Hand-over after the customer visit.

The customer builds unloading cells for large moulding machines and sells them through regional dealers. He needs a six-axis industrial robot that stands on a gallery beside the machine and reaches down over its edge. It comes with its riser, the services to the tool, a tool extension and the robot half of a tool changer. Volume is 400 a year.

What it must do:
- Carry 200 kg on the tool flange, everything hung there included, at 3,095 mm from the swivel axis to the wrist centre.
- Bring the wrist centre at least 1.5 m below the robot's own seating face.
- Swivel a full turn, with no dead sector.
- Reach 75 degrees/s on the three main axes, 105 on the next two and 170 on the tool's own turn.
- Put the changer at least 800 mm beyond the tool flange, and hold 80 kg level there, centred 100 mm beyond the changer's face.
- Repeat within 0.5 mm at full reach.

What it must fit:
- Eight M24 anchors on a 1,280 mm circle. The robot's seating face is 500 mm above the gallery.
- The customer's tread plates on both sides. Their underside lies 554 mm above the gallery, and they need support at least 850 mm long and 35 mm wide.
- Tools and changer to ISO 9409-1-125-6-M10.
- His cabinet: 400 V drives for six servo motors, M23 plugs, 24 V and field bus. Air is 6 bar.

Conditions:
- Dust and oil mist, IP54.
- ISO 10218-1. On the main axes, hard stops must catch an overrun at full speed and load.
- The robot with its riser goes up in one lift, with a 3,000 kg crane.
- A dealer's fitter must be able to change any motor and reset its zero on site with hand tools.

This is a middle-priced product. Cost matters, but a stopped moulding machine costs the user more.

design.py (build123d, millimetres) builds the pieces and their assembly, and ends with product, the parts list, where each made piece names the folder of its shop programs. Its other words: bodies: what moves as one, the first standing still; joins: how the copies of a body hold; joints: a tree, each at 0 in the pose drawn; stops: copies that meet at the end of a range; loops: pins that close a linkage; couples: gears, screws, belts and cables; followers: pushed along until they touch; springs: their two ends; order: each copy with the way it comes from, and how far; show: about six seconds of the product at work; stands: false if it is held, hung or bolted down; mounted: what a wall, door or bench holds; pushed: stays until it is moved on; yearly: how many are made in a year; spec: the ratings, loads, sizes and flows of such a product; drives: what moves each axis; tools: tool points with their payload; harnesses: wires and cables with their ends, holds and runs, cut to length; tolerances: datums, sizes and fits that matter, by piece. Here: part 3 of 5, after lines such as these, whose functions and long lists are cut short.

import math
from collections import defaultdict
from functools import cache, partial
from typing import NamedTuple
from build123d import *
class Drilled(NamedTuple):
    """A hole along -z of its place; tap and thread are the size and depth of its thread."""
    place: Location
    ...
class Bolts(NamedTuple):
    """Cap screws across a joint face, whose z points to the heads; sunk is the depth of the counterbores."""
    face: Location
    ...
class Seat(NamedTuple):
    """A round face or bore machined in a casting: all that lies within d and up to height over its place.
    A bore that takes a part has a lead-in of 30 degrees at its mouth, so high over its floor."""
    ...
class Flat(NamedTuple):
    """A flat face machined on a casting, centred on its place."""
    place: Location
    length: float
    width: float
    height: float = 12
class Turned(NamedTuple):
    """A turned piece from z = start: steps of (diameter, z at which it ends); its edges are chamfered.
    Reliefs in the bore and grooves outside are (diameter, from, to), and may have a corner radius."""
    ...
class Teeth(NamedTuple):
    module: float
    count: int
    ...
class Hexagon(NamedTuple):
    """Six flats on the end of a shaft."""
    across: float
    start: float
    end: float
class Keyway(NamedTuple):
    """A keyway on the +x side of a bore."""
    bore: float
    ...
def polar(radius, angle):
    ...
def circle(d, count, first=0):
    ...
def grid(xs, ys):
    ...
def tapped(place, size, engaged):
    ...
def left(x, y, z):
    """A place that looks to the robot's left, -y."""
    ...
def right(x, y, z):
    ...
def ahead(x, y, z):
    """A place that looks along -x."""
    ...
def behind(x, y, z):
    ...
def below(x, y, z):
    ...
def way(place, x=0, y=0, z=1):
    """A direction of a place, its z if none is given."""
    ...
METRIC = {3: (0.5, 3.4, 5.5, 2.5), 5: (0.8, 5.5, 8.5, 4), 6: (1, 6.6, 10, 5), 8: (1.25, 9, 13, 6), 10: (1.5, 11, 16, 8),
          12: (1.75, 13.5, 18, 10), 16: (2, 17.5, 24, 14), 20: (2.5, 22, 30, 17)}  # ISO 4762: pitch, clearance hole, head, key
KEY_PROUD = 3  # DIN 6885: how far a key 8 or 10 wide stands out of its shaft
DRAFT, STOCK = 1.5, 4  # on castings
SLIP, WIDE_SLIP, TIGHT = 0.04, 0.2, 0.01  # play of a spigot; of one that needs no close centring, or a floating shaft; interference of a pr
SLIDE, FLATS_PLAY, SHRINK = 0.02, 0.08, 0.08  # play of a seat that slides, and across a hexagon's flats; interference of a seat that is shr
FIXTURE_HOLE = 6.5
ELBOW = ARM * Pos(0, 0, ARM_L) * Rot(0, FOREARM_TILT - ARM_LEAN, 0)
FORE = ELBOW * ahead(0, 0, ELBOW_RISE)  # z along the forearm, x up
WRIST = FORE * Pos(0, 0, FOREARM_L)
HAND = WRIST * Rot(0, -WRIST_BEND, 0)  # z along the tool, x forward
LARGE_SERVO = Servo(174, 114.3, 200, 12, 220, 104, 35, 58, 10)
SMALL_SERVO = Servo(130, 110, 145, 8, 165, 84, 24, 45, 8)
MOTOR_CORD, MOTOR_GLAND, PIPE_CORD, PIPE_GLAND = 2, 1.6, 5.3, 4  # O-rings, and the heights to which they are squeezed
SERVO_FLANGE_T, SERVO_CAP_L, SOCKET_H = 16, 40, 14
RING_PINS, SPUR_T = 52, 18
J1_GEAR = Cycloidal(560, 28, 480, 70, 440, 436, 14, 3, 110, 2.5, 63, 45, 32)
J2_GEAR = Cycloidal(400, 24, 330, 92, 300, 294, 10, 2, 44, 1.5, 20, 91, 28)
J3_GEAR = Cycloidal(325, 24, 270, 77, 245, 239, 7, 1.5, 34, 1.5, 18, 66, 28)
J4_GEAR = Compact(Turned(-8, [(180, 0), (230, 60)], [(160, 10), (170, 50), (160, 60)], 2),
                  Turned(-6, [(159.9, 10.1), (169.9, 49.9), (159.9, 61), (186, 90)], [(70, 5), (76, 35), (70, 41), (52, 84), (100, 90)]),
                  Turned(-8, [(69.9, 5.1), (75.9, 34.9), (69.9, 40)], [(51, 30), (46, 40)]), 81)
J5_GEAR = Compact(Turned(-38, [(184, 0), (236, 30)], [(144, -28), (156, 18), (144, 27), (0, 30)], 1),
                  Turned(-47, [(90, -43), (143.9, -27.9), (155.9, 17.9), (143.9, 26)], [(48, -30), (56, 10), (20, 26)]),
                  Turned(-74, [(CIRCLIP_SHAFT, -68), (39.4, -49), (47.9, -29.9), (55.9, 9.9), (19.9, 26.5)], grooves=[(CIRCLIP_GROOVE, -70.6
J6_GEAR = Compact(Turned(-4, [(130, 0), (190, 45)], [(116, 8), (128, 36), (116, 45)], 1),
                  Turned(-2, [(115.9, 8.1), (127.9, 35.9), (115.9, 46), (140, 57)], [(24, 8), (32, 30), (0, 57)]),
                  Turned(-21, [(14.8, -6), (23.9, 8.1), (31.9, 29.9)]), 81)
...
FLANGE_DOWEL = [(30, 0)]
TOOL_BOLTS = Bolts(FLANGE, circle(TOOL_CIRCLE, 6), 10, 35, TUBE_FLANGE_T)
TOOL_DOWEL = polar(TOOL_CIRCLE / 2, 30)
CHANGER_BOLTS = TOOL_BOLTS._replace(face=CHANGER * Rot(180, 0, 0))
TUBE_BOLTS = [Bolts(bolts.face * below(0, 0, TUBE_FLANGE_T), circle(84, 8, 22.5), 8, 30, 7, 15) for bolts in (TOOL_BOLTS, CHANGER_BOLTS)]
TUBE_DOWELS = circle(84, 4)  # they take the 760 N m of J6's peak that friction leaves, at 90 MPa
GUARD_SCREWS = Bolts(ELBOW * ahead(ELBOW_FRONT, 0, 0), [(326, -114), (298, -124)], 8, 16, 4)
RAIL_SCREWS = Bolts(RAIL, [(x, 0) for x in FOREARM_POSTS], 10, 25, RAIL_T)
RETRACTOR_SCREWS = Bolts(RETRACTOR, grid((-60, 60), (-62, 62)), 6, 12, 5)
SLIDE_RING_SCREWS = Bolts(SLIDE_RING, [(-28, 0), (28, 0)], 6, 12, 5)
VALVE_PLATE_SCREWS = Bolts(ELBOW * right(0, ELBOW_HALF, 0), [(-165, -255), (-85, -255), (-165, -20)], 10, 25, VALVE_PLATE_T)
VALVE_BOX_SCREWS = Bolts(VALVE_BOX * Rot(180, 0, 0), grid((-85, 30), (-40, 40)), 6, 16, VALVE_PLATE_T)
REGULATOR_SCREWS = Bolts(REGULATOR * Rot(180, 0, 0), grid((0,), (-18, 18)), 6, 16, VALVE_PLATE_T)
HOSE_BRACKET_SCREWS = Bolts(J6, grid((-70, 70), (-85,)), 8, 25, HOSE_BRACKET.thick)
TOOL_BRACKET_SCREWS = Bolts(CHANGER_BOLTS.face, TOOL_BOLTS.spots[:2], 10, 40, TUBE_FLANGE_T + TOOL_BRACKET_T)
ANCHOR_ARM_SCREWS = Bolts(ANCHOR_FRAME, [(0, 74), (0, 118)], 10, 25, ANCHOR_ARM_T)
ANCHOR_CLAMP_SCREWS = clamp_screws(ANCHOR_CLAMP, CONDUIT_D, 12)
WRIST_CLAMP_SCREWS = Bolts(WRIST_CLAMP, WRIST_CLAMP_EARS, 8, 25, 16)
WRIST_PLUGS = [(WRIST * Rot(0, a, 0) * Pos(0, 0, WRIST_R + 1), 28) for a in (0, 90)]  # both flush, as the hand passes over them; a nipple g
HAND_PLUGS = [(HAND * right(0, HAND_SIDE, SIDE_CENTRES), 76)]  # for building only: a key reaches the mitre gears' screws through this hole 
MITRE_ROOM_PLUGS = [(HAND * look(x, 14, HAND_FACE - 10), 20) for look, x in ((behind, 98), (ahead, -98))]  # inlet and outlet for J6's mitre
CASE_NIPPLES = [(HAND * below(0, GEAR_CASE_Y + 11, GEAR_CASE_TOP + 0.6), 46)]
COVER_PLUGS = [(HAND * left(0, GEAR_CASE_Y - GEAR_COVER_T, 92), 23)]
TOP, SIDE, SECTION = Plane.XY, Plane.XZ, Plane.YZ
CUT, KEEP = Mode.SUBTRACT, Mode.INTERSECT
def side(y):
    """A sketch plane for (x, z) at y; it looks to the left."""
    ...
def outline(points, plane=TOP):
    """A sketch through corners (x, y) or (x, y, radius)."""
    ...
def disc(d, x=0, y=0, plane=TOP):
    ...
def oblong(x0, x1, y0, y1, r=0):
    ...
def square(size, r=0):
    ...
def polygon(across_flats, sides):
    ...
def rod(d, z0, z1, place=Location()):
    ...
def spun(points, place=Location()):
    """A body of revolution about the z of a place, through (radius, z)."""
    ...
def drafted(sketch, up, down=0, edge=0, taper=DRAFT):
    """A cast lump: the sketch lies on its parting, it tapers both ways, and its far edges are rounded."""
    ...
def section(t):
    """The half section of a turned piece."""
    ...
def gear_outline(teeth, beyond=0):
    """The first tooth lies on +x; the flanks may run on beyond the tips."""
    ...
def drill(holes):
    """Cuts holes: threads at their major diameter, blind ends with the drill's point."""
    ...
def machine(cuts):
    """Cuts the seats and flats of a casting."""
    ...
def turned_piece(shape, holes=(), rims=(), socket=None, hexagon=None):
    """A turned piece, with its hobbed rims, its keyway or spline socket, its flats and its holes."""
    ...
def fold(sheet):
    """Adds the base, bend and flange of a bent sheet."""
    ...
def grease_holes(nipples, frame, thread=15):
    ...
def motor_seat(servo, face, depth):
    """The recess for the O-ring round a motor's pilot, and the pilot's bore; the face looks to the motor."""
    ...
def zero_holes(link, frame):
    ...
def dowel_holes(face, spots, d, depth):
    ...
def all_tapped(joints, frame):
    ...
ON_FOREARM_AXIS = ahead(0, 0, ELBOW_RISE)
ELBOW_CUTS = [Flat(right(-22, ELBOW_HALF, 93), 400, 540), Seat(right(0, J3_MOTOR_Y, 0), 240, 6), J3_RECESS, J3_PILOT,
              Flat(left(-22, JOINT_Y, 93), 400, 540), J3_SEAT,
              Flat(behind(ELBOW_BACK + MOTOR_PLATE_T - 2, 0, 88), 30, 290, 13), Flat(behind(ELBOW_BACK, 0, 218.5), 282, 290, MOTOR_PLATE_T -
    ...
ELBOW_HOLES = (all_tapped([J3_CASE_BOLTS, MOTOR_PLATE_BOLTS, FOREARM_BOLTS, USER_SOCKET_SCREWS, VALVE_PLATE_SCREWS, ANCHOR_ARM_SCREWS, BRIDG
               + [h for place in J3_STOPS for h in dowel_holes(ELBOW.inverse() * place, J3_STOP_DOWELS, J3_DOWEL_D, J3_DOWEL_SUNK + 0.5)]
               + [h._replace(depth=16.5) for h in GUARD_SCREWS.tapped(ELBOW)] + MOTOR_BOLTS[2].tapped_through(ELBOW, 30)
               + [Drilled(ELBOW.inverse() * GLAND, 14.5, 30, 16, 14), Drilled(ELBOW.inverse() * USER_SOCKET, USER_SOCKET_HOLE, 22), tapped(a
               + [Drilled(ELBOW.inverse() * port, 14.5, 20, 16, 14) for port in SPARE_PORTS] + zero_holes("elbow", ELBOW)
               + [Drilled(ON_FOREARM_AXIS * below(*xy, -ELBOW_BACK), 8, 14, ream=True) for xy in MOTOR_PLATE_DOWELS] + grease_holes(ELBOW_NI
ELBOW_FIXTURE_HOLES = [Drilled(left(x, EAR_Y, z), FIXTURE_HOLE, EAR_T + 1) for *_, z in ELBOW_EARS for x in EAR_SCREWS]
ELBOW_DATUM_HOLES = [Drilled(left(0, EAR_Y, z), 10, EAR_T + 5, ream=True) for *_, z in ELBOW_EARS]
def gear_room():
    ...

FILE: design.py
@cache
def elbow_core():
    with BuildPart() as core:
        add(drafted(outline(ELBOW_ROOM, SIDE), 117, 117, 8))
        add(rod(2 * BARREL_R - 16, -140, 140, right(0, 0, 0)), mode=CUT)
        extrude([outline(oblong(*J3_STOP_BOSS), Plane(ELBOW.inverse() * place)) for place in J3_STOPS], -J3_STOP_BOSS_T, mode=CUT)
        add(rod(124, -40, -12, ON_FOREARM_AXIS), mode=CUT)
        add(spun([(0, -70), (38, -70), (38, 0), (60, 0), (60, 150), (86, 150), (86, 290), (0, 290)], ON_FOREARM_AXIS))
    return core.part


@cache
def elbow_skin():
    with BuildPart() as skin:
        extrude(outline(ELBOW_SIDE, SIDE), 150, both=True)
        extrude(disc(2 * BARREL_R, plane=SIDE), 150, both=True)
        extrude(outline(ELBOW_PLAN, TOP.offset(-200)), 600, mode=KEEP)
        extrude([outline(oblong(*foot), side(ELBOW_HALF + ELBOW_STOCK)) for foot in ELBOW_FEET], 2 * ELBOW_STOCK)
        add(drafted(disc(272, plane=Plane(ON_FOREARM_AXIS)), FOREARM_ROOT + STOCK))
        add(drafted(outline(ELBOW_LEDGE, Plane(ahead(ELBOW_FRONT + 2, 0, 0))), ELBOW_LEDGE_H + 2, edge=3))
        add([drafted(outline(oblong(EAR_Y, EAR_Y + EAR_T, z0, z1, 5), SECTION), EAR_L / 2, EAR_L / 2, 3) for z0, z1, _ in ELBOW_EARS])
        add(gear_room(), mode=CUT)
    return skin.part


@cache
def make_elbow_housing():
    with BuildPart() as housing:
        add(elbow_skin())
        add([elbow_core(), spun(BARREL_ROOM, right(0, 0, 0))], mode=CUT)
        machine(ELBOW_CUTS)
        drill(ELBOW_HOLES + ELBOW_FIXTURE_HOLES + ELBOW_DATUM_HOLES)
    return housing.part


J3_STOP_HOLES = J3_STOP_SCREWS[0].clear(J3_STOPS[0]) + dowel_holes(below(0, 0, 0), J3_STOP_DOWELS, J3_DOWEL_D, 15.5)  # blind, to shut the dowels in


@cache
def make_elbow_stop():
    with BuildPart() as block:
        extrude(outline(oblong(CRUSH_L, J3_STOP_END, -J3_STOP_W / 2, J3_STOP_W / 2)), J3_STOP_H)
        drill(J3_STOP_HOLES)
    return block.part


@cache
def make_crush_tube():
    with BuildPart() as tube:
        with BuildSketch(SECTION):
            RectangleRounded(J3_STOP_W, CRUSH_H, CRUSH_R)
            RectangleRounded(J3_STOP_W - 2 * CRUSH_WALL, CRUSH_H - 2 * CRUSH_WALL, CRUSH_R - CRUSH_WALL, mode=CUT)
        extrude(amount=CRUSH_L)
    return tube.part


def keeper_outline():
    """A ring with an ear for each screw."""
    points, half = [], KEEPER_EAR_W / 2
    root = math.degrees(math.asin(half / KEEPER_R))
    for a, b in zip(KEEPER_ANGLES, (*KEEPER_ANGLES[1:], KEEPER_ANGLES[0] + 360)):
        tips = [(Rot(0, 0, a) * Pos(KEEPER_SCREW_R + half, s * half)).position for s in (-1, 1)]
        points += [polar(KEEPER_R, a - root), *[(p.X, p.Y, half - 1) for p in tips], polar(KEEPER_R, a + root),
                   (*polar(KEEPER_R / math.cos(math.radians((b - a) / 2 - root)), (a + b) / 2), KEEPER_R - 1)]
    return points


@cache
def make_bearing_keeper():
    with BuildPart() as keeper:
        extrude(outline(keeper_outline()), KEEPER_T)
        Hole(ROLL_SHOULDER / 2)
        drill(KEEPER_SCREWS.clear(KEEPER))
    return keeper.part


WAVE_NEST = (0, SMALL_WAVE[2])  # two washers, one in the other
WAVE_SEAT = TURN_WHEEL.start - SMALL_WAVE[3] - WAVE_NEST[-1]
MOTOR_PLATE_CUTS = [Seat(Pos(0, 0, WAVE_SEAT), 28 + SLIDE, 9, MOTOR_PLATE_T - WAVE_SEAT)] + [c for xy in WRIST_MOTOR_XY for c in motor_seat(SMALL_SERVO, below(*xy, 0), MOTOR_PLATE_T + 0.5)]
MOTOR_PLATE_HOLES = (MOTOR_PLATE_BOLTS.clear(MOTOR_FACE) + [h for bolts in MOTOR_BOLTS[3:] for h in bolts.tapped_through(MOTOR_FACE, MOTOR_PLATE_T)]
                     + [Drilled(Pos(*xy, MOTOR_PLATE_T), 8, MOTOR_PLATE_T + 2, ream=True) for xy in MOTOR_PLATE_DOWELS])


@cache
def make_motor_plate():
    with BuildPart() as plate:
        extrude(outline(MOTOR_PLATE), MOTOR_PLATE_T)
        machine(MOTOR_PLATE_CUTS)
        drill(MOTOR_PLATE_HOLES)
    return plate.part


GUARD_HOLES = GUARD_SCREWS.clear(GUARD)


@cache
def make_cable_guard():
    with BuildPart() as guard:
        fold(CABLE_GUARD)
        drill(GUARD_HOLES)
    return guard.part


FOREARM_ROOT_FACES = [(0, 225), (140, 225), (140, FOREARM_ROOT), ((FOREARM_SPIGOT - WIDE_SLIP) / 2, FOREARM_ROOT), ((FOREARM_SPIGOT - WIDE_SLIP) / 2, FOREARM_ROOT - 5), (0, FOREARM_ROOT - 5)]
FOREARM_BOLT_FACE = oblong(103, 140, FOREARM_ROOT + FOREARM_FLANGE_T, FOREARM_ROOT + 31)
FOREARM_TURNED = [Seat(Pos(0, 0, FOREARM_END), 260, 12), Seat(Pos(0, 0, FOREARM_END - 10), 180 + SLIP, 11, 10)]
FOREARM_CUTS = [Seat(behind(POST_TOP, 0, z), 60, 10) for z in FOREARM_POSTS]
FOREARM_HOLES = FOREARM_BOLTS.clear(FORE) + all_tapped([J4_CASE_BOLTS, RAIL_SCREWS], FORE) + zero_holes("forearm", FORE) + [tapped(place, 5, 6) for place in FOREARM_SPARES]


@cache
def forearm_skin():
    with BuildPart() as skin:
        revolve(outline(FOREARM_OUTSIDE, SECTION), Axis.Z)
        add(drafted(outline(oblong(-150, 150, FOREARM_ROOT - 10.5, FOREARM_END + 5.5), SIDE), 140, 140), mode=KEEP)
        for z in FOREARM_POSTS:
            add(drafted(outline(oblong(70, POST_TOP + STOCK, z - 20, z + 20), SIDE), 18, 18, 3))
        add(drafted(outline(FOREARM_PAD, SIDE), 30, 30, 3))
    return skin.part


@cache
def make_forearm():
    with BuildPart() as forearm:
        add(forearm_skin())
        revolve(outline(FOREARM_ROOM, SECTION), Axis.Z, mode=CUT)
        revolve(outline(FOREARM_ROOT_FACES, SECTION), Axis.Z, mode=CUT)
        revolve(outline(FOREARM_BOLT_FACE, SECTION), Axis.Z, mode=CUT)
        machine(FOREARM_TURNED + FOREARM_CUTS)
        drill(FOREARM_HOLES)
    return forearm.part


# ---------------------------------------------------------------- gears and shafts
def motor_keyway(shape, servo):
    return Keyway(servo.shaft, servo.key, shape.start, servo.shaft_l - 4.5)


def shaft_splines(shaft, spline):
    end = shaft.outside[-1][1]
    return [spline._replace(start=z, end=z + SPLINE_L) for z in (shaft.start, end - SPLINE_L)]


def mitre_seat(mitre, apex, out):
    """The flats that drive a mitre gear, whose back lies up (out = 1) or down (-1) the shaft from its apex."""
    return Hexagon(mitre.bore - FLATS_PLAY, *sorted(apex + out * z for z in (mitre.front, mitre.back)))


def mitre_screw(gear):
    """The screw that draws the small mitre gear at a place onto its seat."""
    return Bolts(gear * below(0, 0, SMALL_MITRE.front + 0.5), [(0, 0)], 6, 12, MITRE_WASHER[2] + 0.5)


CENTRE_HOLES = dowel_holes(Pos(0, 0, CENTRE_TEETH.start), CENTRE_DOWELS, 6, 12)
CENTRE_WHEEL_HOLES = dowel_holes(Pos(0, 0, CENTRE_TEETH.end), CENTRE_DOWELS, 6, 22)
BEND_INPUT_SEAT, TURN_INPUT_SEAT, CROSS_SHAFT_SEAT = mitre_seat(LARGE_MITRE, 0, -1), mitre_seat(SMALL_MITRE, 0, -1), mitre_seat(SMALL_MITRE, 0, 1)
TURN_INPUT_HOLE, CROSS_SHAFT_HOLE = (mitre_screw(gear).tapped(Location()) for gear in (below(0, 0, 0), Location()))


@cache
def make_centre_gear():
    return turned_piece(CENTRE_GEAR, CENTRE_HOLES, [CENTRE_SUN])


@cache
def make_centre_wheel():
    return turned_piece(CENTRE_WHEEL, CENTRE_WHEEL_HOLES, [CENTRE_TEETH])


@cache
def make_j1_pinion():
    return turned_piece(J1_PINION, rims=[J1_TEETH], socket=motor_keyway(J1_PINION, LARGE_SERVO))


@cache
def make_j2_pinion():
    return turned_piece(J2_PINION, rims=[J2_TEETH], socket=motor_keyway(J2_PINION, LARGE_SERVO))


@cache
def make_j3_pinion():
    return turned_piece(J3_PINION, rims=[J3_TEETH], socket=motor_keyway(J3_PINION, LARGE_SERVO))


@cache
def make_j4_pinion():
    return turned_piece(J4_PINION, rims=[J4_TEETH], socket=motor_keyway(J4_PINION, SMALL_SERVO))


@cache
def make_j5_pinion():
    return turned_piece(J5_PINION, rims=[J5_TEETH], socket=motor_keyway(J5_PINION, SMALL_SERVO))


@cache
def make_j6_pinion():
    return turned_piece(J6_PINION, rims=[J6_TEETH], socket=motor_keyway(J6_PINION, SMALL_SERVO))


@cache
def make_roll_wheel():
    return turned_piece(ROLL_WHEEL, rims=[ROLL_TEETH], socket=ROLL_SPLINE)


@cache
def make_bend_wheel():
    return turned_piece(BEND_WHEEL, rims=[BEND_TEETH], socket=BEND_SPLINE)


@cache
def make_turn_wheel():
    return turned_piece(TURN_WHEEL, rims=[TURN_TEETH], socket=TURN_SPLINE)


@cache
def make_idler():
    return turned_piece(IDLER, rims=[IDLER_TEETH])


@cache
def make_roll_shaft():
    return turned_piece(ROLL_SHAFT, rims=shaft_splines(ROLL_SHAFT, ROLL_SPLINE))


@cache
def make_bend_shaft():
    return turned_piece(BEND_SHAFT, rims=shaft_splines(BEND_SHAFT, BEND_SPLINE))


@cache
def make_turn_shaft():
    return turned_piece(TURN_SHAFT, rims=shaft_splines(TURN_SHAFT, TURN_SPLINE))


@cache
def make_bend_input():
    return turned_piece(BEND_INPUT, socket=BEND_INPUT_SPLINE, hexagon=BEND_INPUT_SEAT)


@cache
def make_turn_input():
    return turned_piece(TURN_INPUT, TURN_INPUT_HOLE, socket=TURN_INPUT_SPLINE, hexagon=TURN_INPUT_SEAT)


@cache
def make_cross_shaft():
    return turned_piece(CROSS_SHAFT, CROSS_SHAFT_HOLE, [SIDE_TEETH], hexagon=CROSS_SHAFT_SEAT)


@cache
def make_neck_sleeve():
    return turned_piece(NECK_SLEEVE)


# ---------------------------------------------------------------- wrist
WRIST_BACK_FACES = [(0, -235), (100, -235), (100, WRIST_BACK), (50 - SLIP / 2, WRIST_BACK), (50 - SLIP / 2, WRIST_BACK - 5), (0, WRIST_BACK - 5)]
WRIST_BOLT_FACE = oblong(65, 100, WRIST_BACK + WRIST_BOLTS.grip, WRIST_BACK + 27)
NECK_BORE = Seat(below(0, 0, -56), 62, 170, 164)
NECK_RELIEF = NECK_BORE._replace(d=62.4, height=2, mouth=0)
WRIST_CUTS = [Seat(right(0, WRIST_HALF, 0), 160, 6), Seat(right(0, 46, 0), 90 + SLIP, 17, 16),
              Seat(left(0, -JOURNAL_SHOULDER, 0), 56, 4), Seat(left(0, -41, 0), JOURNAL_ROOT, JOURNAL_SHOULDER - 40, JOURNAL_SHOULDER - 41)]
WRIST_HOLES = WRIST_BOLTS.clear(WRIST) + grease_holes(WRIST_PLUGS, WRIST) + zero_holes("wrist", WRIST)


@cache
def wrist_core():
    with BuildPart() as core:
        revolve(outline(NECK_ROOM, SECTION), Axis.Z)
        add(spun(WRIST_ROOM, right(0, 0, 0)))
        extrude(outline(square(120), side(-43)), 10, mode=CUT)
    return core.part


@cache
def wrist_skin():
    with BuildPart() as skin:
        revolve(outline(WRIST_NECK, SECTION), Axis.Z)
        add(drafted(outline(oblong(-100, 100, WRIST_BACK - 10, 10), SIDE), 100, 100), mode=KEEP)
        add(drafted(disc(2 * WRIST_R + 2, plane=SIDE), WRIST_HALF, WRIST_HALF + 3, 4))
        add(drafted(disc(55, plane=side(1 - JOURNAL_SHOULDER)), STOCK))
    return skin.part


@cache
def make_wrist_housing():
    with BuildPart() as housing:
        add(wrist_skin())
        add(wrist_core(), mode=CUT)
        revolve(outline(WRIST_BACK_FACES, SECTION), Axis.Z, mode=CUT)
        revolve(outline(WRIST_BOLT_FACE, SECTION), Axis.Z, mode=CUT)
        machine([NECK_BORE, NECK_RELIEF, *WRIST_CUTS])
        drill(WRIST_HOLES + J5_CARRIER_BOLTS.tapped(WRIST))
    return housing.part


POCKET_FLOOR = -82
HAND_CUTS = [Flat(Pos(0, 2, HAND_FACE), 230, 230), Seat(Pos(0, 0, HAND_FACE - 5), 130 + SLIP, 6, 5),
             Flat(right(0, HAND_SIDE, 20), 290, 290, 6), Seat(right(0, HAND_GAP - 1, 0), 184 + SLIP, 41, 40),
             Flat(left(0, GEAR_CASE_Y, 38), 210, 250, 6), Seat(left(0, -HAND_GAP + 1, 0), HAND_NEEDLES[1] - 0.04, 19, 1 - HAND_GAP - POCKET_FLOOR),
             Seat(left(0, POCKET_FLOOR + 8 + END_FLOAT, SIDE_CENTRES / 2), 28 + SLIDE, 10, 8 + END_FLOAT), Seat(left(0, POCKET_FLOOR + 8.8, SIDE_CENTRES / 2), 23, 1),
             Seat(left(0, -CROSS_SHOULDER, SIDE_CENTRES), 35, 24), Seat(left(0, END_FLOAT - CROSS_BEARINGS[0], SIDE_CENTRES), 28 + SLIDE, 15, 14 + END_FLOAT), Seat(left(0, -41, SIDE_CENTRES), 23, 6)]
HAND_DOWEL_HOLES = dowel_holes(HAND.inverse() * GEAR_COVER_SCREWS.face, GEAR_COVER_DOWELS, 8, 16)  # reamed in one set-up with the bearings' seats
HAND_HOLES = (all_tapped([J5_CASE_BOLTS, J6_CASE_BOLTS, GEAR_COVER_SCREWS, HOSE_BRACKET_SCREWS], HAND) + grease_holes(HAND_PLUGS + MITRE_ROOM_PLUGS + CASE_NIPPLES, HAND) + zero_holes("hand", HAND)
              + [Drilled(HAND.inverse() * place * Pos(0, 0, -depth), 5.5, 72 - depth) for place, depth in MITRE_ROOM_PLUGS])
# The fixture's screws pass through six of the ring's bolt holes, and through the gear case where the ring's bore lets a key in
HAND_RING_HOLES = [Drilled(p, 6.75, HAND_SIDE + 4 - HAND_GAP) for p in J5_CASE_BOLTS.at(3, HAND) if abs(p.position.X) > 90 or p.position.Z < -90]
HAND_CASE_HOLES = [Drilled(left(x, GEAR_CASE_Y - 3, z), FIXTURE_HOLE, 4 - GEAR_CASE_Y - HAND_GAP) for x, z in grid((-49, 49), (-16, 14)) + grid((-49, 49), (60,)) + [(-20, -56), (20, -56)]]


@cache
def mitre_room():
    with BuildPart() as room:
        extrude(outline([(-28, SIDE_CENTRES - 28, 27), (28, SIDE_CENTRES - 28, 27), (28, HAND_FACE + 40), (-28, HAND_FACE + 40)], side(32)), 75)
    return room.part


@cache
def hand_skin():
    with BuildPart() as skin:
        add(drafted(outline(HAND_WEDGE, SIDE), -GEAR_CASE_Y - 4, HAND_SIDE - 3, 4))
        extrude(outline(HAND_PLAN), 2 * HAND_FACE, mode=KEEP)
        add(drafted(disc(2 * HAND_R + 2, plane=side(HAND_GAP)), 0, HAND_SIDE + 3 - HAND_GAP, 3))
        add(drafted(disc(24, 0, SIDE_CENTRES, side(HAND_GAP)), 0, HAND_SIDE + 3 - HAND_GAP))
        add(drafted(outline(HAND_CHEEK, side(HAND_GAP)), 0, HAND_SIDE - 6 - HAND_GAP, 6))
        add(drafted(outline(GEAR_CASE, side(-HAND_GAP)), 3 - GEAR_CASE_Y - HAND_GAP))
        add(drafted(disc(179, plane=side(HAND_SIDE + 5)), HAND_SIDE + 6 - HAND_GAP), mode=CUT)
        add(drafted(outline(GEAR_POCKET, side(GEAR_CASE_Y - 5)), 0, POCKET_FLOOR - GEAR_CASE_Y + 5, 2), mode=CUT)
    return skin.part


@cache
def make_hand_housing():
    with BuildPart() as housing:
        add(hand_skin())
        add(mitre_room(), mode=CUT)
        machine(HAND_CUTS)
        drill(HAND_RING_HOLES + HAND_CASE_HOLES)
        drill(HAND_HOLES + HAND_DOWEL_HOLES)
    return housing.part


@cache
def make_hand_journal():
    return turned_piece(HAND_JOURNAL)


GEAR_COVER_CUTS = [Seat(below(0, z, depth), *sizes) for z in (0, SIDE_CENTRES / 2, SIDE_CENTRES) for depth, *sizes in ((7, 28 + SLIDE, 8, 7), (9, 23, 3))]
GEAR_COVER_HOLES = (GEAR_COVER_SCREWS.clear(GEAR_COVER_SCREWS.face) + grease_holes(COVER_PLUGS, GEAR_COVER_SCREWS.face, GEAR_COVER_T + 3.5)
                    + [Drilled(below(*xy, 0), 8, 11, ream=True) for xy in GEAR_COVER_DOWELS])


@cache
def make_gear_cover():
    with BuildPart() as cover:
        extrude(outline(GEAR_CASE), GEAR_COVER_T)
        fillet(cover.faces().sort_by(Axis.Z)[-1].edges(), GEAR_COVER_EDGE)
        machine(GEAR_COVER_CUTS)
        drill(GEAR_COVER_HOLES)
    return cover.part


WRIST_CAP_HOLES = CAP_SCREWS.clear(CAP_SCREWS.face)
TOOL_FLANGE_HOLES = FLANGE_BOLTS.clear(FLANGE) + TOOL_BOLTS.tapped_through(FLANGE, 22) + dowel_holes(Pos(0, 0, 0), [TOOL_DOWEL], 10, 12) + dowel_holes(Pos(0, 0, -8), FLANGE_DOWEL, 8, 16)
TUBE_FLANGE_HOLES = (TOOL_BOLTS.clear(FLANGE) + TUBE_BOLTS[0].clear(FLANGE) + [Drilled(Pos(*TOOL_DOWEL, TUBE_FLANGE_T), 10, TUBE_FLANGE_T + 2, ream=True)]
                     + [Drilled(below(*xy, TUBE_FLANGE.start), 10, 0.5 - TUBE_FLANGE.start, flat=True) for xy in TUBE_DOWELS] + dowel_holes(Pos(0, 0, TUBE_FLANGE_T), TUBE_DOWELS, 8, TUBE_FLANGE_T + 2))
TUBE = FLANGE * Pos(0, 0, TUBE_FLANGE_T)
TUBE_HOLES = all_tapped(TUBE_BOLTS, TUBE) + [h for bolts in TUBE_BOLTS for h in dowel_holes(TUBE.inverse() * bolts.face, TUBE_DOWELS, 8, 17)]


@cache
def make_wrist_cap():
    return turned_piece(WRIST_CAP, WRIST_CAP_HOLES)


@cache
def make_tool_flange():
    return turned_piece(TOOL_FLANGE, TOOL_FLANGE_HOLES + zero_holes("flange", FLANGE))


# ---------------------------------------------------------------- extension and dress pack
@cache
def make_tube_flange():
    return turned_piece(TUBE_FLANGE, TUBE_FLANGE_HOLES)


@cache
def make_extension_tube():
    return turned_piece(EXTENSION_TUBE, TUBE_HOLES)


RAIL_HOLES = [h for bolts in (RETRACTOR_SCREWS, SLIDE_RING_SCREWS) for h in bolts.tapped_through(RAIL, RAIL_T)]
VALVE_FRAME = ELBOW * left(0, ELBOW_HALF + VALVE_PLATE_T, 0)
VALVE_PLATE_HOLES = [h for bolts in (VALVE_PLATE_SCREWS, VALVE_BOX_SCREWS, REGULATOR_SCREWS) for h in bolts.clear(VALVE_FRAME)]
ANCHOR_HOLES = ANCHOR_ARM_SCREWS.clear(ANCHOR_FRAME) + ANCHOR_CLAMP_SCREWS.tapped_through(ANCHOR_FRAME, ANCHOR_ARM_T)

TOOL_BRACKET_HOLES = TOOL_BRACKET_SCREWS.clear(TOOL_FRAME) + [Drilled(below(*FITTING_XY, 0), FITTING_THREAD + 0.5, TOOL_BRACKET_T)]
HOSE_BRACKET_HOLES = WRIST_CLAMP_SCREWS.tapped(HOSE_FRAME)


@cache
def make_dress_rail():
    with BuildPart() as rail:
        extrude(outline(DRESS_RAIL), RAIL_T)
        drill(RAIL_SCREWS.clear(RAIL) + RAIL_HOLES)
    return rail.part


@cache
def make_valve_plate():
    with BuildPart() as plate:
        extrude(outline(VALVE_PLATE), VALVE_PLATE_T)
        drill(VALVE_PLATE_HOLES)
    return plate.part


@cache
def make_anchor_arm():
    with BuildPart() as arm:
        extrude(outline(ANCHOR_ARM), ANCHOR_ARM_T)
        drill(ANCHOR_HOLES)
    return arm.part


@cache
def make_hose_bracket():
    with BuildPart() as bracket:
        fold(HOSE_BRACKET)
        drill(HOSE_BRACKET_SCREWS.clear(HOSE_FRAME) + HOSE_BRACKET_HOLES)
    return bracket.part


@cache
def make_tool_bracket():
    with BuildPart() as bracket:
        extrude(outline(TOOL_BRACKET), TOOL_BRACKET_T)
        drill(TOOL_BRACKET_HOLES)
    return bracket.part


# ---------------------------------------------------------------- bought: reducers
def threaded(holes):
    """Tapped holes as a bought unit shows them."""
    return [h._replace(d=h.tap, depth=h.thread, tap=0, flat=True) for h in holes]


MAIN_REDUCERS = {1: (J1_GEAR, J1, J1_CASE_BOLTS, J1_CARRIER_BOLTS), 2: (J2_GEAR, J2, J2_CASE_BOLTS, J2_CARRIER_BOLTS), 3: (J3_GEAR, J3, J3_CASE_BOLTS, J3_CARRIER_BOLTS)}
JOURNAL, ECCENTRIC = 0.11, 0.17  # of the pin circle
O_RING_Z, O_RING_W, O_RING_DEPTH = -12, 4, 2.4


def post_outline(g, grown=0):
    """A carrier post, or grown, its window in a disc."""
    near, far = max(0.2 * g.pin_circle, g.bore / 2 + 30) - grown, 0.41 * g.pin_circle + grown
    a, b = 0.06 * g.pin_circle + 0.7 * grown, 0.15 * g.pin_circle + 1.6 * grown
    return [(near, -a, 6 + grown), (far, -b, 8 + grown), (far, b, 8 + grown), (near, a, 6 + grown)]


@cache
def make_pin_ring(axis):
    g, place, bolts, _ = MAIN_REDUCERS[axis]
    with BuildPart() as ring:
        revolve(section(Turned(-g.body_l, [(g.body, O_RING_Z), (g.body - 2 * O_RING_DEPTH, O_RING_Z + O_RING_W), (g.body, 0), (g.flange, g.flange_t)],
                               [(g.carrier + 0.1, g.plate - g.body_l + 0.1), (g.pin_circle + 1, g.face - g.plate - 0.1), (g.carrier + 0.1, g.flange_t)], 0.3)), Axis.Z)
        with BuildSketch(TOP.offset(g.middle)):
            with PolarLocations(g.pin_circle / 2, RING_PINS):
                Circle(g.pin / 2)
        extrude(amount=g.disc_t + 0.4, both=True)
        drill(bolts.clear(place))
    return ring.part


@cache
def make_o_ring(axis):
    r = MAIN_REDUCERS[axis][0].body / 2
    with BuildPart() as ring:
        revolve(outline(oblong(r - O_RING_DEPTH, r + 0.5, O_RING_Z + 0.5, O_RING_Z + O_RING_W - 0.5, 1.4), SIDE), Axis.Z)
    return ring.part


@cache
def make_carrier(axis):
    """Output flange, three posts and end plate, with the main bearings round them."""
    g, place, _, bolts = MAIN_REDUCERS[axis]
    with BuildPart() as carrier:
        extrude([disc(g.carrier, plane=TOP.offset(z)) for z in (-g.body_l, g.face - g.plate)], g.plate)
        extrude([Rot(0, 0, a) * outline(post_outline(g), TOP.offset(g.middle)) for a in (60, 180, 300)], g.disc_t + 1, both=True)
        Hole(g.bore / 2)
        extrude([disc(round(JOURNAL * g.pin_circle) + 0.1, *xy, TOP.offset(-g.body_l)) for xy in circle(2 * g.cranks, 3)], g.body_l + g.face - 8, mode=CUT)
        if axis == 1:
            add([rod(150 + SLIDE, -g.body_l, 16 - g.body_l), rod(138, -g.body_l, 18 - g.body_l)], mode=CUT)
        drill(threaded(bolts.tapped(place)))
    return carrier.part


@cache
def make_lobed_disc(axis):
    """Its eccentric points along +y; turned over, it is the second disc, 180 degrees on."""
    g = MAIN_REDUCERS[axis][0]
    radius, lobes, edges = g.pin_circle / 2, RING_PINS - 1, []

    def flank(t):
        slow, fast = complex(math.cos(t), math.sin(t)), complex(math.cos(RING_PINS * t), math.sin(RING_PINS * t))
        normal = radius * slow - g.throw * RING_PINS * fast
        p = 1j * (radius * slow - g.throw * fast - (g.pin / 2 + 0.2) * normal / abs(normal))
        return Vector(p.real, p.imag)

    for k in range(lobes):
        edges.append(Edge.make_spline([flank(2 * math.pi * (k + f) / lobes) for f in (0, 0.025, 0.06, 0.12, 0.2, 0.33, 0.5, 0.67, 0.8, 0.88, 0.94, 0.975, 1)]))
    with BuildPart() as plate:
        extrude(Face(Wire(edges)), g.disc_t, dir=(0, 0, 1))
        extrude([Rot(0, 0, a) * outline(post_outline(g, g.throw + 1.5)) for a in (60, 180, 300)], g.disc_t, mode=CUT)
        Hole(g.bore / 2 + g.throw + 1)
        with PolarLocations(g.cranks, 3):
            Hole(round(ECCENTRIC * g.pin_circle) / 2 + 0.05)
    return plate.part


def spur_teeth(g):
    return Teeth(g.module, g.spur, -g.body_l - 2 - SPUR_T, -g.body_l - 2)


@cache
def make_crank(axis):
    g = MAIN_REDUCERS[axis][0]
    with BuildPart() as crank:
        extrude(gear_outline(spur_teeth(g)), SPUR_T)
        add(rod(round(JOURNAL * g.pin_circle), -g.body_l - 4, g.face - 9))
        for s in (-1, 1):
            extrude(disc(round(ECCENTRIC * g.pin_circle), 0, s * g.throw, TOP.offset(g.middle)), s * (g.disc_t + 0.4))
    return crank.part


WRIST_REDUCERS = {4: (J4_GEAR, J4_CASE_BOLTS.clear(J4), [], [], WRIST_BOLTS.tapped(J4)),
                  5: (J5_GEAR, J5_CASE_BOLTS.clear(J5) + [Drilled(p, 19, 4, flat=True) for p in J5_CARRIER_BOLTS.at(73, J5)], CAP_SCREWS.tapped(J5), J5_CARRIER_BOLTS.clear(J5), []),
                  6: (J6_GEAR, J6_CASE_BOLTS.clear(J6), [], dowel_holes(J6.inverse() * FLANGE_BOLTS.face, FLANGE_DOWEL, 8, 13), FLANGE_BOLTS.tapped(J6))}  # plain and tapped holes of the case, then of the output
J5_MITRE, J6_MITRE = HAND * right(0, 0, 0), HAND * Pos(0, 0, SIDE_CENTRES)
J6_INPUT_HOLE = mitre_screw(J6_MITRE).tapped(J6)


@cache
def make_reducer_case(axis):
    g, plain, taps, _, _ = WRIST_REDUCERS[axis]
    return turned_piece(g.case, plain + threaded(taps))


@cache
def make_reducer_output(axis):
    g, _, _, plain, taps = WRIST_REDUCERS[axis]
    return turned_piece(g.output, plain + threaded(taps))


@cache
def make_reducer_input(axis):
    ends = {4: {"socket": ROLL_INPUT_SPLINE}, 5: {"hexagon": mitre_seat(LARGE_MITRE, -HAND_SIDE, 1)},
            6: {"hexagon": mitre_seat(SMALL_MITRE, SIDE_CENTRES - HAND_FACE, 1), "holes": threaded(J6_INPUT_HOLE)}}
    return turned_piece(WRIST_REDUCERS[axis][0].input, **ends[axis])


@cache
def make_mitre(m):
    """A straight-toothed mitre gear: its teeth taper to the apex."""
    pitch = MITRE_MODULE * m.count / 2
    cone = pitch * math.sqrt(2)
    inner = (cone - m.face) / cone

    def on_back_cone(height, k=1):
        return k * (pitch + height * MITRE_MODULE / math.sqrt(2)), k * (pitch - height * MITRE_MODULE / math.sqrt(2))

    flank = [(-1.5, 0.98), (-0.6, 0.89), (0, 0.73), (0.5, 0.53), (1, 0.28)]  # height and half thickness, in modules
    ends = [Wire.make_polygon([(on_back_cone(h, k)[0], k * s * w * MITRE_MODULE, on_back_cone(h, k)[1]) for s in (-1, 1) for h, w in flank[::-s]]) for k in (inner + 0.005, 0.995)]
    heel, toe = on_back_cone(-1.25), on_back_cone(-1.25, inner)
    rim, dish = on_back_cone(-2.6), on_back_cone(-2, inner)[0]
    with BuildPart() as wheel:
        revolve(outline([(0, m.front), (dish, m.front), toe, heel, rim, (m.hub / 2, rim[1] + 3), (m.hub / 2, m.back), (0, m.back)], SIDE), Axis.Z)
        with PolarLocations(0, m.count):
            add(Solid.make_loft(ends, ruled=True))
        extrude(outline(polygon(m.bore, 6)), m.back, mode=CUT)
    return wheel.part


# ---------------------------------------------------------------- bought: motors
def rotor_d(s):
    return round(0.5 * s.square)


def power_socket(s):
    return behind(s.square / 2 + SOCKET_H, 0, 35 - s.length)


def encoder_socket(s):
    return behind(s.cap / 2 + SOCKET_H, 0, -s.length - SERVO_CAP_L / 2)


@cache
def make_motor_frame(s):
    """Flange, laminated stator with its windings, and the brake's housing."""
    with BuildPart() as frame:
        extrude(outline(square(s.square, 0.12 * s.square - 6)), -SERVO_FLANGE_T)
        extrude(outline([(*p, 8) for p in polygon(s.square, 8)]), -s.length)
        extrude(disc(s.pilot), 4)
        add(rod(28, -SOCKET_H - 2, 0, power_socket(s)))
        journal, air, coils = s.shaft / 2 + 3.05, rotor_d(s) / 2 + 0.6, 0.42 * s.square
        revolve(outline([(0, 5), (journal, 5), (journal, -26), (coils, -26), (coils, -32), (air + 4, -32, 6), (air + 4, -50), (air, -50),
                         (air, 80 - s.length), (air + 4, 80 - s.length), (air + 4, 62 - s.length, 6), (coils, 62 - s.length),
                         (coils, 56 - s.length), (journal, 56 - s.length), (journal, 44 - s.length), (0.3 * s.square, 44 - s.length), (0.3 * s.square, -s.length), (0, -s.length)], SIDE), Axis.Z, mode=CUT)
        extrude([disc(METRIC[s.screw][1], *xy) for xy in circle(s.circle, 4, 45)], -SERVO_FLANGE_T, mode=CUT)
    return frame.part


@cache
def make_motor_rotor(s):
    """Shaft with its key, magnets, brake disc and code disc."""
    back = -s.length
    with BuildPart() as rotor:
        revolve(section(Turned(back - 16, [(50, back - 14), (14, back + 34), (0.52 * s.square, back + 40), (s.shaft + 6, back + 56.1), (s.shaft + 14, back + 80), (rotor_d(s), -50),
                                           (s.shaft + 14, -26.1), (s.shaft + 6, 6), (s.shaft, s.shaft_l)])), Axis.Z)
        extrude(outline(oblong(5 - s.shaft_l, -13, -s.key / 2, s.key / 2, s.key / 2), Plane(behind(s.shaft / 2, 0, 0))), KEY_PROUD, both=True)
        drill(threaded(shaft_end_hole(s)))
    return rotor.part


def shaft_end_hole(s):
    return [tapped(Pos(0, 0, s.shaft_l), 8, 20)]


@cache
def make_motor_brake(s):
    """Magnet, coil and armature of the spring-applied brake."""
    return turned_piece(Turned(-s.length, [(0.6 * s.square, 26 - s.length), (0.56 * s.square, 33.7 - s.length)], [(20, 33.7 - s.length)]))


@cache
def make_encoder_cap(s):
    """The red cap, with the encoder's board across it."""
    back = TOP.offset(-s.length)
    with BuildPart() as cap:
        extrude(outline([(*p, 12) for p in polygon(s.cap, 8)], back), -SERVO_CAP_L)
        fillet(cap.faces().sort_by(Axis.Z)[0].edges(), 5)
        add(rod(21, -SOCKET_H - 2, 0, encoder_socket(s)))
        add([rod(s.cap - 10, -s.length - 18, -s.length), rod(s.cap - 10, 4 - s.length - SERVO_CAP_L, -s.length - 19.6), rod(16, -s.length - 20, -s.length)], mode=CUT)
    return cap.part


# ---------------------------------------------------------------- bought: standard parts
def races(size):
    """Diameters of the inner ring's land and of the balls' track, and the width."""
    d, outer, width = BEARINGS[size]
    return d + round(0.3 * (outer - d)), d + round(0.55 * (outer - d)), width


@cache
def make_inner_ring(size):
    """With its row of balls or rollers."""
    land, track, w = races(size)
    return turned_piece(Turned(0, [(land, w / 4), (track, 0.75 * w), (land, w)], [(BEARINGS[size][0], w)], 0.3 if w < 10 else 0.6))


@cache
def make_outer_ring(size):
    land, track, w = races(size)
    return turned_piece(Turned(0, [(BEARINGS[size][1], w)], [(land + 1, w / 4 - 0.05), (track + 0.06, 0.75 * w + 0.05), (land + 1, w)], 0.3 if w < 10 else 0.6))


@cache
def make_wave_spring(outside, hole, sheet, height):
    """Three waves, at its fitted height."""
    rise = (height - sheet) / 2
    rims = [Edge.make_spline([Vector(*polar(d / 2, a), rise + polar(rise, 3 * a)[0]) for a in range(0, 360, 10)], periodic=True) for d in (hole, outside)]
    with BuildPart() as spring:
        extrude(Face.make_surface_from_curves(*rims), sheet, dir=(0, 0, 1))
    return spring.part


@cache
def make_ring(hole, outside, length):
    """A washer or a plain bush."""
    with BuildPart() as ring:
        extrude(disc(outside), length)
        Hole(hole / 2)
    return ring.part


@cache
def make_circlip(groove_d, thick, back, lug, hole):
    r = groove_d / 2
    with BuildPart() as clip:
        extrude([disc(2 * r + 1.6 * back, 0, 0.2 * back), outline(oblong(-7.5, 7.5, -r - lug, -r + 3, 2))], thick)
        Hole(r)
        extrude([outline(oblong(-2.5, 2.5, -r - lug - 1, 0)), *[disc(hole, x, -r - 0.46 * lug) for x in (-5, 5)]], thick, mode=CUT)
    return clip.part


@cache
def make_lip_seal(d, outer, width):
    with BuildPart() as seal:
        case, lip = min(1.5, (outer - d) / 8), min(2.5, (outer - d) / 4)
        revolve(outline([(d / 2 + 1, 0), (outer / 2, 0), (outer / 2, width), (outer / 2 - case, width), (outer / 2 - case, 2), (d / 2 + lip, 2), (d / 2 + lip, width - 1),
                         (d / 2, width - 1), (d / 2, width - 2.5)], SIDE), Axis.Z)
    return seal.part


@cache
def make_screw(size, length):
    _, _, head, key = METRIC[size]
    with BuildPart() as screw:
        extrude(disc(head), size)
        chamfer(screw.edges().sort_by(Axis.Z)[-1], size / 10)
        extrude(disc(size), -length)
        extrude(outline(polygon(key, 6), TOP.offset(size)), -0.55 * size, mode=CUT)
    return screw.part


@cache
def make_set_screw(length):
    with BuildPart() as screw:
        revolve(section(Turned(-length, [(10, 0)], edge=1)), Axis.Z)
        extrude(outline(polygon(5, 6)), -4, mode=CUT)
    return screw.part


@cache
def make_cord_ring(bore, cord):
    with BuildPart() as ring:
        Torus((bore + cord) / 2, cord / 2)
    return ring.part


@cache
def make_dowel(d, length):
    return turned_piece(Turned(0, [(d, length)]))


ROD_NUT_H = 29


@cache
def make_rod_nut():
    with BuildPart() as nut:
        extrude(outline(polygon(55, 6)), ROD_NUT_H)
        Hole(ROD_THREAD / 2)
    return nut.part


@cache
def make_grease_nipple():
    with BuildPart() as nipple:
        revolve(section(Turned(-7, [(10, 0), (5, 8), (6.5, 12)])), Axis.Z)
        extrude(outline(polygon(13, 6)), 5)
        Hole(1)
    return nipple.part


@cache
def make_swivel_buffer():
    with BuildPart() as buffer:
        extrude(outline(oblong(-45, 45, -20, 20, 6)), 24)
        drill(FRONT_STOP_SCREWS.clear(FRONT_STOP))
    return buffer.part


def clamp_height(bore):
    return bore / 2 + 3


@cache
def make_clamp(bore):
    """Saddle, liner and bed are drawn as one"""
    with BuildPart() as clamp:
        extrude(outline(oblong(-bore / 2 - 22, bore / 2 + 22, -CLAMP_W / 2, CLAMP_W / 2, 4)), CLAMP_FOOT)
        r = clamp_height(bore)
        extrude(outline([(-r, 0), (r, 0), (r, 2 * r, r), (-r, 2 * r, r)], SIDE), CLAMP_W / 2, both=True)
        extrude(disc(bore, 0, r, SIDE), CLAMP_W, both=True, mode=CUT)
        with Locations(*clamp_ears(bore)):
            Hole(3.3)
    return clamp.part


@cache
def make_bridge_liner():
    """A lip at each end keeps it under its bridge."""
    def arch(lip):
        w, h, r = LINER_HALF + lip, LINER_H + lip, LINER_R + lip
        return [(-w, 0), (w, 0), (w, h, r), (-w, h, r)]

    with BuildPart() as liner:
        extrude(outline(arch(0), SIDE), BRIDGE_W / 2, both=True)
        extrude([outline(arch(2), side(y)) for y in (BRIDGE_W / 2 + 3, -BRIDGE_W / 2)], 3)
        extrude([disc(TWIN_CONDUIT, s * TWIN_PITCH / 2, LINER_H / 2, SIDE) for s in (-1, 1)], BRIDGE_W, both=True, mode=CUT)
    return liner.part


@cache
def make_wrist_clamp():
    """A split housing with a ball sleeve, in which the two conduits meet and swivel; it is drawn as one"""
    r, (top, foot), ear = WRIST_CLAMP_R, WRIST_CLAMP_ENDS, WRIST_CLAMP_EARS[-1][0] + 12
    with BuildPart() as clamp:
        extrude(outline(oblong(-ear, ear, -27, 27, 10)), WRIST_CLAMP_SCREWS.grip)
        extrude(outline(oblong(3 - r, r - 3, -24, 24, 6)), WRIST_CLAMP_H)
        add(spun([(0, top), (r + 6, top, 5), (r + 6, top + 16, 4), (r - 6, top + 20), (r - 6, -26), (r, -26, 2), (r, 22, 4), (r - 8, foot, 4), (0, foot)], right(0, 0, WRIST_CLAMP_H)))
        split(bisect_by=TOP)
        add([rod(d, top, end, right(0, 0, WRIST_CLAMP_H)) for d, end in ((CONDUIT_D, foot - 20), (TOOL_CONDUIT, foot))], mode=CUT)
        drill(WRIST_CLAMP_SCREWS.clear(WRIST_CLAMP))
    return clamp.part


@cache
def make_conduit_fitting():
    with BuildPart() as fitting:
        revolve(section(Turned(-13, [(FITTING_THREAD, 0), (50, 12), (54, 30)], edge=1.5)), Axis.Z)
        extrude(outline([(*p, 6) for p in polygon(52, 6)]), 9)
        Hole(16)
        add(rod(TOOL_CONDUIT, 6, 30), mode=CUT)
    return fitting.part


@cache
def make_fitting_nut():
    with BuildPart() as nut:
        extrude(outline(polygon(46, 6)), 6)
        Hole(FITTING_THREAD / 2)
    return nut.part


@cache
def make_panel_socket(tail_d, tail_l):
    """An M23 socket with a square flange; behind it is a second mouth, or the insert with its solder cups."""
    with BuildPart() as socket:
        extrude(outline(square(SOCKET_FLANGE, 2.5)), SOCKET_FLANGE_T)
        revolve(section(Turned(-tail_l, [(tail_d, 1), (SOCKET_D + 1, 7), (SOCKET_D, SOCKET_L)], [(0, SOCKET_L - 2), (19, SOCKET_L)])), Axis.Z)
        with PolarLocations(SOCKET_CIRCLE / 2, 4, 45):
            Hole(1.6)
    return socket.part


@cache
def make_air_inlet():
    """A bulkhead fitting, M16."""
    with BuildPart() as fitting:
        revolve(section(Turned(-22, [(16, 0), (14, 24)])), Axis.Z)
        extrude(outline(polygon(21, 6)), 7)
        Hole(3)
    return fitting.part


@cache
def make_air_inlet_nut():
    with BuildPart() as nut:
        extrude(outline(polygon(21, 6)), 6)
        Hole(8)
    return nut.part


@cache
def make_cable_gland():
    with BuildPart() as gland:
        revolve(section(Turned(-8, [(16, 0), (18, 22)], edge=1)), Axis.Z)
        extrude(outline(polygon(20, 6)), 5)
        Hole(4)
    return gland.part


@cache
def make_blanking_plug():
    with BuildPart() as blank:
        extrude(outline(polygon(22, 6)), 6)
        extrude(disc(16), -8)
    return blank.part


@cache
def make_battery_box():
    with BuildPart() as box:
        extrude(outline(oblong(-37, 37, -90, 90, 6)), 4)
        extrude(outline(oblong(-37, 37, -74, 74, 8)), 42)
        fillet(box.faces().sort_by(Axis.Z)[-1].edges(), 3)
        drill(BATTERY_SCREWS.clear(BATTERY_SCREWS.face))
    return box.part


# ---------------------------------------------------------------- bought: dress pack and tool changer
CONDUIT_AXIS = behind(0, 0, CONDUIT_H)
RETRACTOR_ENDS = -175, 105
RETRACTOR_SLOT = CONDUIT_AXIS * Rot(0, 0, 115) * behind(48, 0, 0)  # the knob that sets the spring's pull runs in it


@cache
def make_slide_ring():
    with BuildPart() as holder:
        extrude(outline(oblong(-38, 38, -20, 20, 6)), 5)
        extrude(outline(oblong(-12, 12, -16, 16, 3)), CONDUIT_H)
        add(spun(oblong(20, CONDUIT_GUIDE / 2 + 10, -17, 17, 5), CONDUIT_AXIS))
        add(rod(CONDUIT_GUIDE, -20, 20, CONDUIT_AXIS), mode=CUT)
        drill(SLIDE_RING_SCREWS.clear(SLIDE_RING))
    return holder.part


@cache
def make_retractor():
    """The conduit slides through it. A spring reel in its foot draws a collar on the conduit back, from as far out as the slide ring"""
    with BuildPart() as housing:
        extrude(outline(oblong(-75, 75, -70, 70, 8)), 5)
        extrude(outline(oblong(-70, 70, -32, 32, 8)), CONDUIT_H)
        add(spun(oblong(20, 54, *RETRACTOR_ENDS, 8), CONDUIT_AXIS))
        extrude(outline(oblong(-80, 150, -5, 5, 5), Plane(RETRACTOR_SLOT)), 10, mode=CUT)
        extrude(disc(26, -62, 0, Plane(RETRACTOR_SLOT)), 14)
        add(rod(CONDUIT_GUIDE, -200, 200, CONDUIT_AXIS), mode=CUT)
        drill(RETRACTOR_SCREWS.clear(RETRACTOR))
    return housing.part


@cache
def make_retractor_bell():
    front = RETRACTOR_ENDS[1]
    with BuildPart() as bell:
        add(spun([(CONDUIT_GUIDE / 2, front), (60, front, 5), (60, front + 50, 14), (CONDUIT_GUIDE / 2 + 5, front + 75), (CONDUIT_GUIDE / 2, front + 75)], CONDUIT_AXIS))
    return bell.part


VALVE_HALF, VALVE_W, VALVE_BASE_H, VALVE_SLICES = 105, 54, 48, range(-78, 20, 24)
FITTING_L, ELBOW_FITTING_H = 26, 17
VALVE_PORTS = {"air": ahead(-VALVE_HALF, 38, 32), "lock": left(-78, -VALVE_W, 30), "release": left(-54, -VALVE_W, 30), "exhaust": ahead(-VALVE_HALF, 0, 32)}
VALVE_SOCKETS = {"in": right(-10, VALVE_W + 12, 34), "out": left(-10, -VALVE_W - 12, 34)}
ELBOW_MOUTH = behind(FITTING_L, 0, ELBOW_FITTING_H)
REGULATOR_HALF, REGULATOR_H = 32, 124
REGULATOR_AXIS = right(0, 0, REGULATOR_H - REGULATOR_HALF)  # z down the bowl
# What screws into the regulator, as (place, thread, pitch): M48x2, and G1/8 and G3/8 of ISO 228
REGULATOR_PORTS = {"bowl": (REGULATOR_AXIS * Pos(0, 0, REGULATOR_HALF), 48, 2), "gauge": (REGULATOR_AXIS * ahead(-REGULATOR_HALF, 0, 0), 9.73, 0.907),
                   "inlet": (left(0, -REGULATOR_HALF, 30), 16.66, 1.337), "outlet": (ahead(-REGULATOR_HALF, 18, 30) * Rot(0, 0, 90), 16.66, 1.337)}
STUD_L, PORT_DEPTH = 8, 12


@cache
def make_valve_box():
    """A manifold with its row of valves and its bus node."""
    with BuildPart() as box:
        extrude(outline(oblong(-VALVE_HALF, VALVE_HALF, -VALVE_W, VALVE_W, 5)), VALVE_BASE_H)
        extrude([outline(oblong(x - 11, x + 11, 2 - VALVE_W, VALVE_W - 2, 4)) for x in VALVE_SLICES] + [outline(oblong(34, VALVE_HALF - 2, 2 - VALVE_W, VALVE_W - 2, 8))], 80)
        fillet([edge for face in box.faces().group_by(Axis.Z)[-1] for edge in face.edges()], 3)
        for socket in VALVE_SOCKETS.values():
            add(rod(12, -14, 0, socket))
            extrude(outline(polygon(18, 6), Plane(socket).offset(-9)), -5)
        drill(threaded(VALVE_BOX_SCREWS.tapped(VALVE_BOX)))
    return box.part


@cache
def make_straight_fitting():
    with BuildPart() as fitting:
        revolve(section(Turned(0, [(20, FITTING_L - 4), (17, FITTING_L)], edge=1)), Axis.Z)
        extrude(outline(polygon(21, 6)), 9)
        Hole(2)
    return fitting.part


@cache
def make_elbow_fitting():
    with BuildPart() as fitting:
        extrude(outline(polygon(19, 6)), 6)
        add(spun([(0, 0), (9, 0), (9, ELBOW_FITTING_H + 9, 6), (0, ELBOW_FITTING_H + 9)]))
        add(spun([(0, -FITTING_L), (7, -FITTING_L), (7, -14), (8.5, -14), (8.5, 0, 2), (2, 0), (2, -12), (0, -12)], ELBOW_MOUTH))
    return fitting.part


@cache
def make_regulator():
    with BuildPart() as body:
        extrude(outline(square(2 * REGULATOR_HALF, 4)), REGULATOR_H)
        fillet(body.faces().sort_by(Axis.Z)[-1].edges(), 3)
        add(spun([(0, 0), (27, 0), (27, -44, 6), (17, -50), (17, -58), (22, -58), (21, -88, 5), (0, -88)], REGULATOR_AXIS))
        add([rod(d, -PORT_DEPTH, 0, place) for place, d, _ in REGULATOR_PORTS.values()], mode=CUT)
        drill(threaded(REGULATOR_SCREWS.tapped(REGULATOR)))
    return body.part


@cache
def make_regulator_bowl():
    with BuildPart() as bowl:
        add(spun([(0, 0), (29, 0), (29, 14, 2), (25, 16), (24, 92, 18), (8, 94), (8, 114, 2), (0, 114)]))
        extrude(disc(REGULATOR_PORTS["bowl"][1]), -STUD_L)
    return bowl.part


@cache
def make_regulator_gauge():
    with BuildPart() as gauge:
        revolve(section(Turned(0, [(14, 6), (42, 24)], [(0, 22), (36, 24)], 1)), Axis.Z)
        extrude(disc(REGULATOR_PORTS["gauge"][1]), -STUD_L)
    return gauge.part


@cache
def make_regulator_fitting(port):
    body = make_straight_fitting() if port == "inlet" else make_elbow_fitting()
    with BuildPart() as fitting:
        add(body)
        extrude(disc(REGULATOR_PORTS[port][1]), -STUD_L)
        add(rod(4, -STUD_L, ELBOW_FITTING_H), mode=CUT)
    return fitting.part


CHANGER_HOLES = CHANGER_BOLTS.tapped(CHANGER)


@cache
def make_tool_changer():
    with BuildPart() as body:
        revolve(section(Turned(0, [(170, 30), (190, 70), (214, 104)], [(TOOL_PILOT, 8), (0, 96), (160, 104)], 2)), Axis.Z)
        with Locations(Pos(0, 0, 104)), PolarLocations(94, 10):
            Hole(5, 8)
        drill(threaded(CHANGER_HOLES) + dowel_holes(below(0, 0, 0), [TOOL_DOWEL], 10, 12))
    return body.part


@cache
def make_changer_lock():
    return turned_piece(Turned(96, [(130, 112), (104, 132)], [(0, 126), (50, 132)], 4))


@cache
def make_changer_port():
    """The plug in a spare air port of the changer."""
    with BuildPart() as port:
        extrude(outline(polygon(17, 6), Plane(behind(80, 0, 17))), 12)
        add(rod(13, 0, 24, behind(80, 0, 17)))
        add(rod(170, 0, 30), mode=CUT)
    return port.part


MODULE_PORT = Pos(100, 0, 26) * Rot(0, 140, 0) * Pos(0, 0, 20)


@cache
def make_changer_module():
    """It follows the changer's round side and keeps within its rim."""
    with BuildPart() as module:
        revolve(Rot(0, 0, -42) * outline(oblong(78, 107, 12, 70), SIDE), Axis.Z, 54)
        fillet(module.edges(), 7)
        add(rod(14, -22, 0, MODULE_PORT))
        add([rod(170, 0, 30), rod(190, 30, 70)], mode=CUT)
    return module.part


# ---------------------------------------------------------------- where the copies stand, in the order of assembly
PLACES, BODIES, JOINS, SCREWS = defaultdict(list), defaultdict(list), [], {}
UP, DOWN = [0, 0, 1], [0, 0, -1]
OVER = Rot(180, 0, 0)


def copy(piece, body, place):
    PLACES[piece].append(place)
    BODIES[body].append(f"{piece}-{len(PLACES[piece])}")
    return BODIES[body][-1]


def joined(name, how, *others):
    JOINS.extend([name, other, how] for other in others)
    return name


def xyz(v):
    return [round(c, 5) for c in v]


def point(place, x=0, y=0, z=0):
    return xyz((place * Pos(x, y, z)).position)


def put(copies, origin=None, travel=0):
    """A step: the copies come from a direction, or down the z of a place."""
    step = {"put": [copies] if isinstance(copies, str) else copies}
    return step | {"from": xyz(way(origin)) if isinstance(origin, Location) else origin, "travel": travel} if origin else step


def aside(name, steps, origin, travel):
    return [{"group": name, "steps": steps}, put("@" + name, origin, travel)]


def screws(bolts, body):
    name = f"Screw M{bolts.size}x{bolts.length}"
    SCREWS[name] = {"bought": f"ISO4762 M{bolts.size}x{bolts.length}", "finish": "blackened steel"}
    return put([copy(name, body, p) for p in bolts.at(bolts.grip)], bolts.face, bolts.length + bolts.sunk + 2)


def singly(step):
    return [step | {"put": [name]} for name in step["put"]]


def bearing(size, place, shaft_body, shaft, seat_body, seat):
    """Both rings, each pressed on or into the copy that is named; without one, it slides."""
    inner, outer = copy(f"Bearing {size} inner ring", shaft_body, place), copy(f"Bearing {size} outer ring", seat_body, place)
    JOINS.extend([ring, host, "press"] for ring, host in ((inner, shaft), (outer, seat)) if host)
    return [inner, outer]


def dowels(piece, body, host, face, spots, sunk):
    return put([joined(copy(piece, body, face * Pos(*xy, -sunk)), "press", host) for xy in spots], face, sunk + 10)


def nipples(spots, body):
    return [put(copy("Grease nipple", body, place), place, 12) for place, _ in spots]


def plugs(spots, body):
    return [put(copy("Grease plug", body, place * Pos(0, 0, -1)), place, 14) for place, _ in spots]


def heading(v):
    return math.degrees(math.atan2(v.Y, v.X))


def in_mesh(place, count, mate, mate_count):
    """The place of a spur gear, turned into mesh with its mate."""
    seen = place.inverse() * mate
    line = heading(-seen.position)
    return place * Rot(0, 0, (line + 180 + 180 / count + (line - heading(way(seen, 1, 0, 0))) * mate_count / count) % (360 / count))


def mitred(place, mate, count):
    """The place of a mitre gear, turned into mesh with its mate."""
    return place * Rot(0, 0, (heading(way(place.inverse() * mate)) + heading(way(mate.inverse() * place)) + 180 / count) % (360 / count))


def sun_place(axis, place):
    g, reducer = MAIN_REDUCERS[axis][:2]
    return in_mesh(place, g.sun, reducer * Pos(g.cranks, 0), g.spur)


def main_reducer(axis, case_body, carrier_body):
    g, place = MAIN_REDUCERS[axis][:2]
    return [copy(f"J{axis} pin ring", case_body, place), copy(f"J{axis} O ring", case_body, place), copy(f"J{axis} carrier", carrier_body, place),
            *[copy(f"J{axis} crank", f"J{axis} crank {k}", place * Pos(*xy)) for k, xy in enumerate(circle(2 * g.cranks, 3), 1)],
            *[copy(f"J{axis} lobed disc", f"J{axis} disc {k}", place * Pos(0, 0, g.middle) * Rot(a, 0, 0) * Pos(0, g.throw, 0.2)) for k, a in ((1, 0), (2, 180))]]


def motor(axis, body, place, rotor, pinion):
    """A motor gets its pinion, which a screw draws onto the keyed shaft, and is bolted on."""
    kind, turning = "Large" if axis <= 3 else "Wrist", f"J{axis} rotor"
    servo = LARGE_SERVO if axis <= 3 else SMALL_SERVO
    parts = [copy(f"{kind} motor {part}", body, place) for part in ("frame", "brake", "encoder")] + [copy(f"{kind} motor rotor", turning, rotor)]
    grip = pinion.outside[-1][1] - servo.shaft_l
    draw = Bolts(rotor * Pos(0, 0, servo.shaft_l), [(0, 0)], 8, 5 * ((grip + 20) // 5), grip)
    steps = [put(parts), put(copy(f"J{axis} pinion", turning, rotor), rotor, 70), screws(draw, turning),
             put(copy(f"{kind} motor seal", body, place * Pos(0, 0, MOTOR_GLAND / 2)), place, 110)]
    return [*aside(f"J{axis} motor", steps, place * OVER, 130), screws(MOTOR_BOLTS[axis - 1], body)]


def clamp(piece, body, bolts, travel=20):
    return [put(copy(piece, body, bolts.face), bolts.face, travel), screws(bolts, body)]


def elbow_stop(k):
    """The crush tube is arc welded to its block, which goes onto its dowels."""
    place = J3_STOPS[k - 1]
    tube = joined(copy("Crush tube", "elbow", place * Pos(0, 0, J3_STOP_H - CRUSH_H / 2)), "weld", f"Elbow stop-{k}")
    return [dowels("Dowel 16x40", "elbow", "Elbow housing-1", place, J3_STOP_DOWELS, J3_DOWEL_SUNK),
            *aside(f"elbow stop {k}", [put(copy("Elbow stop", "elbow", place)), put(tube, xyz(way(place, -1, 0, 0)), 20)], place, 30), screws(J3_STOP_SCREWS[k - 1], "elbow")]


def brought(copies, *moves):
    """A step of several straight moves, from the place outward."""
    return put(copies) | {"path": [xyz(move) for move in moves]}
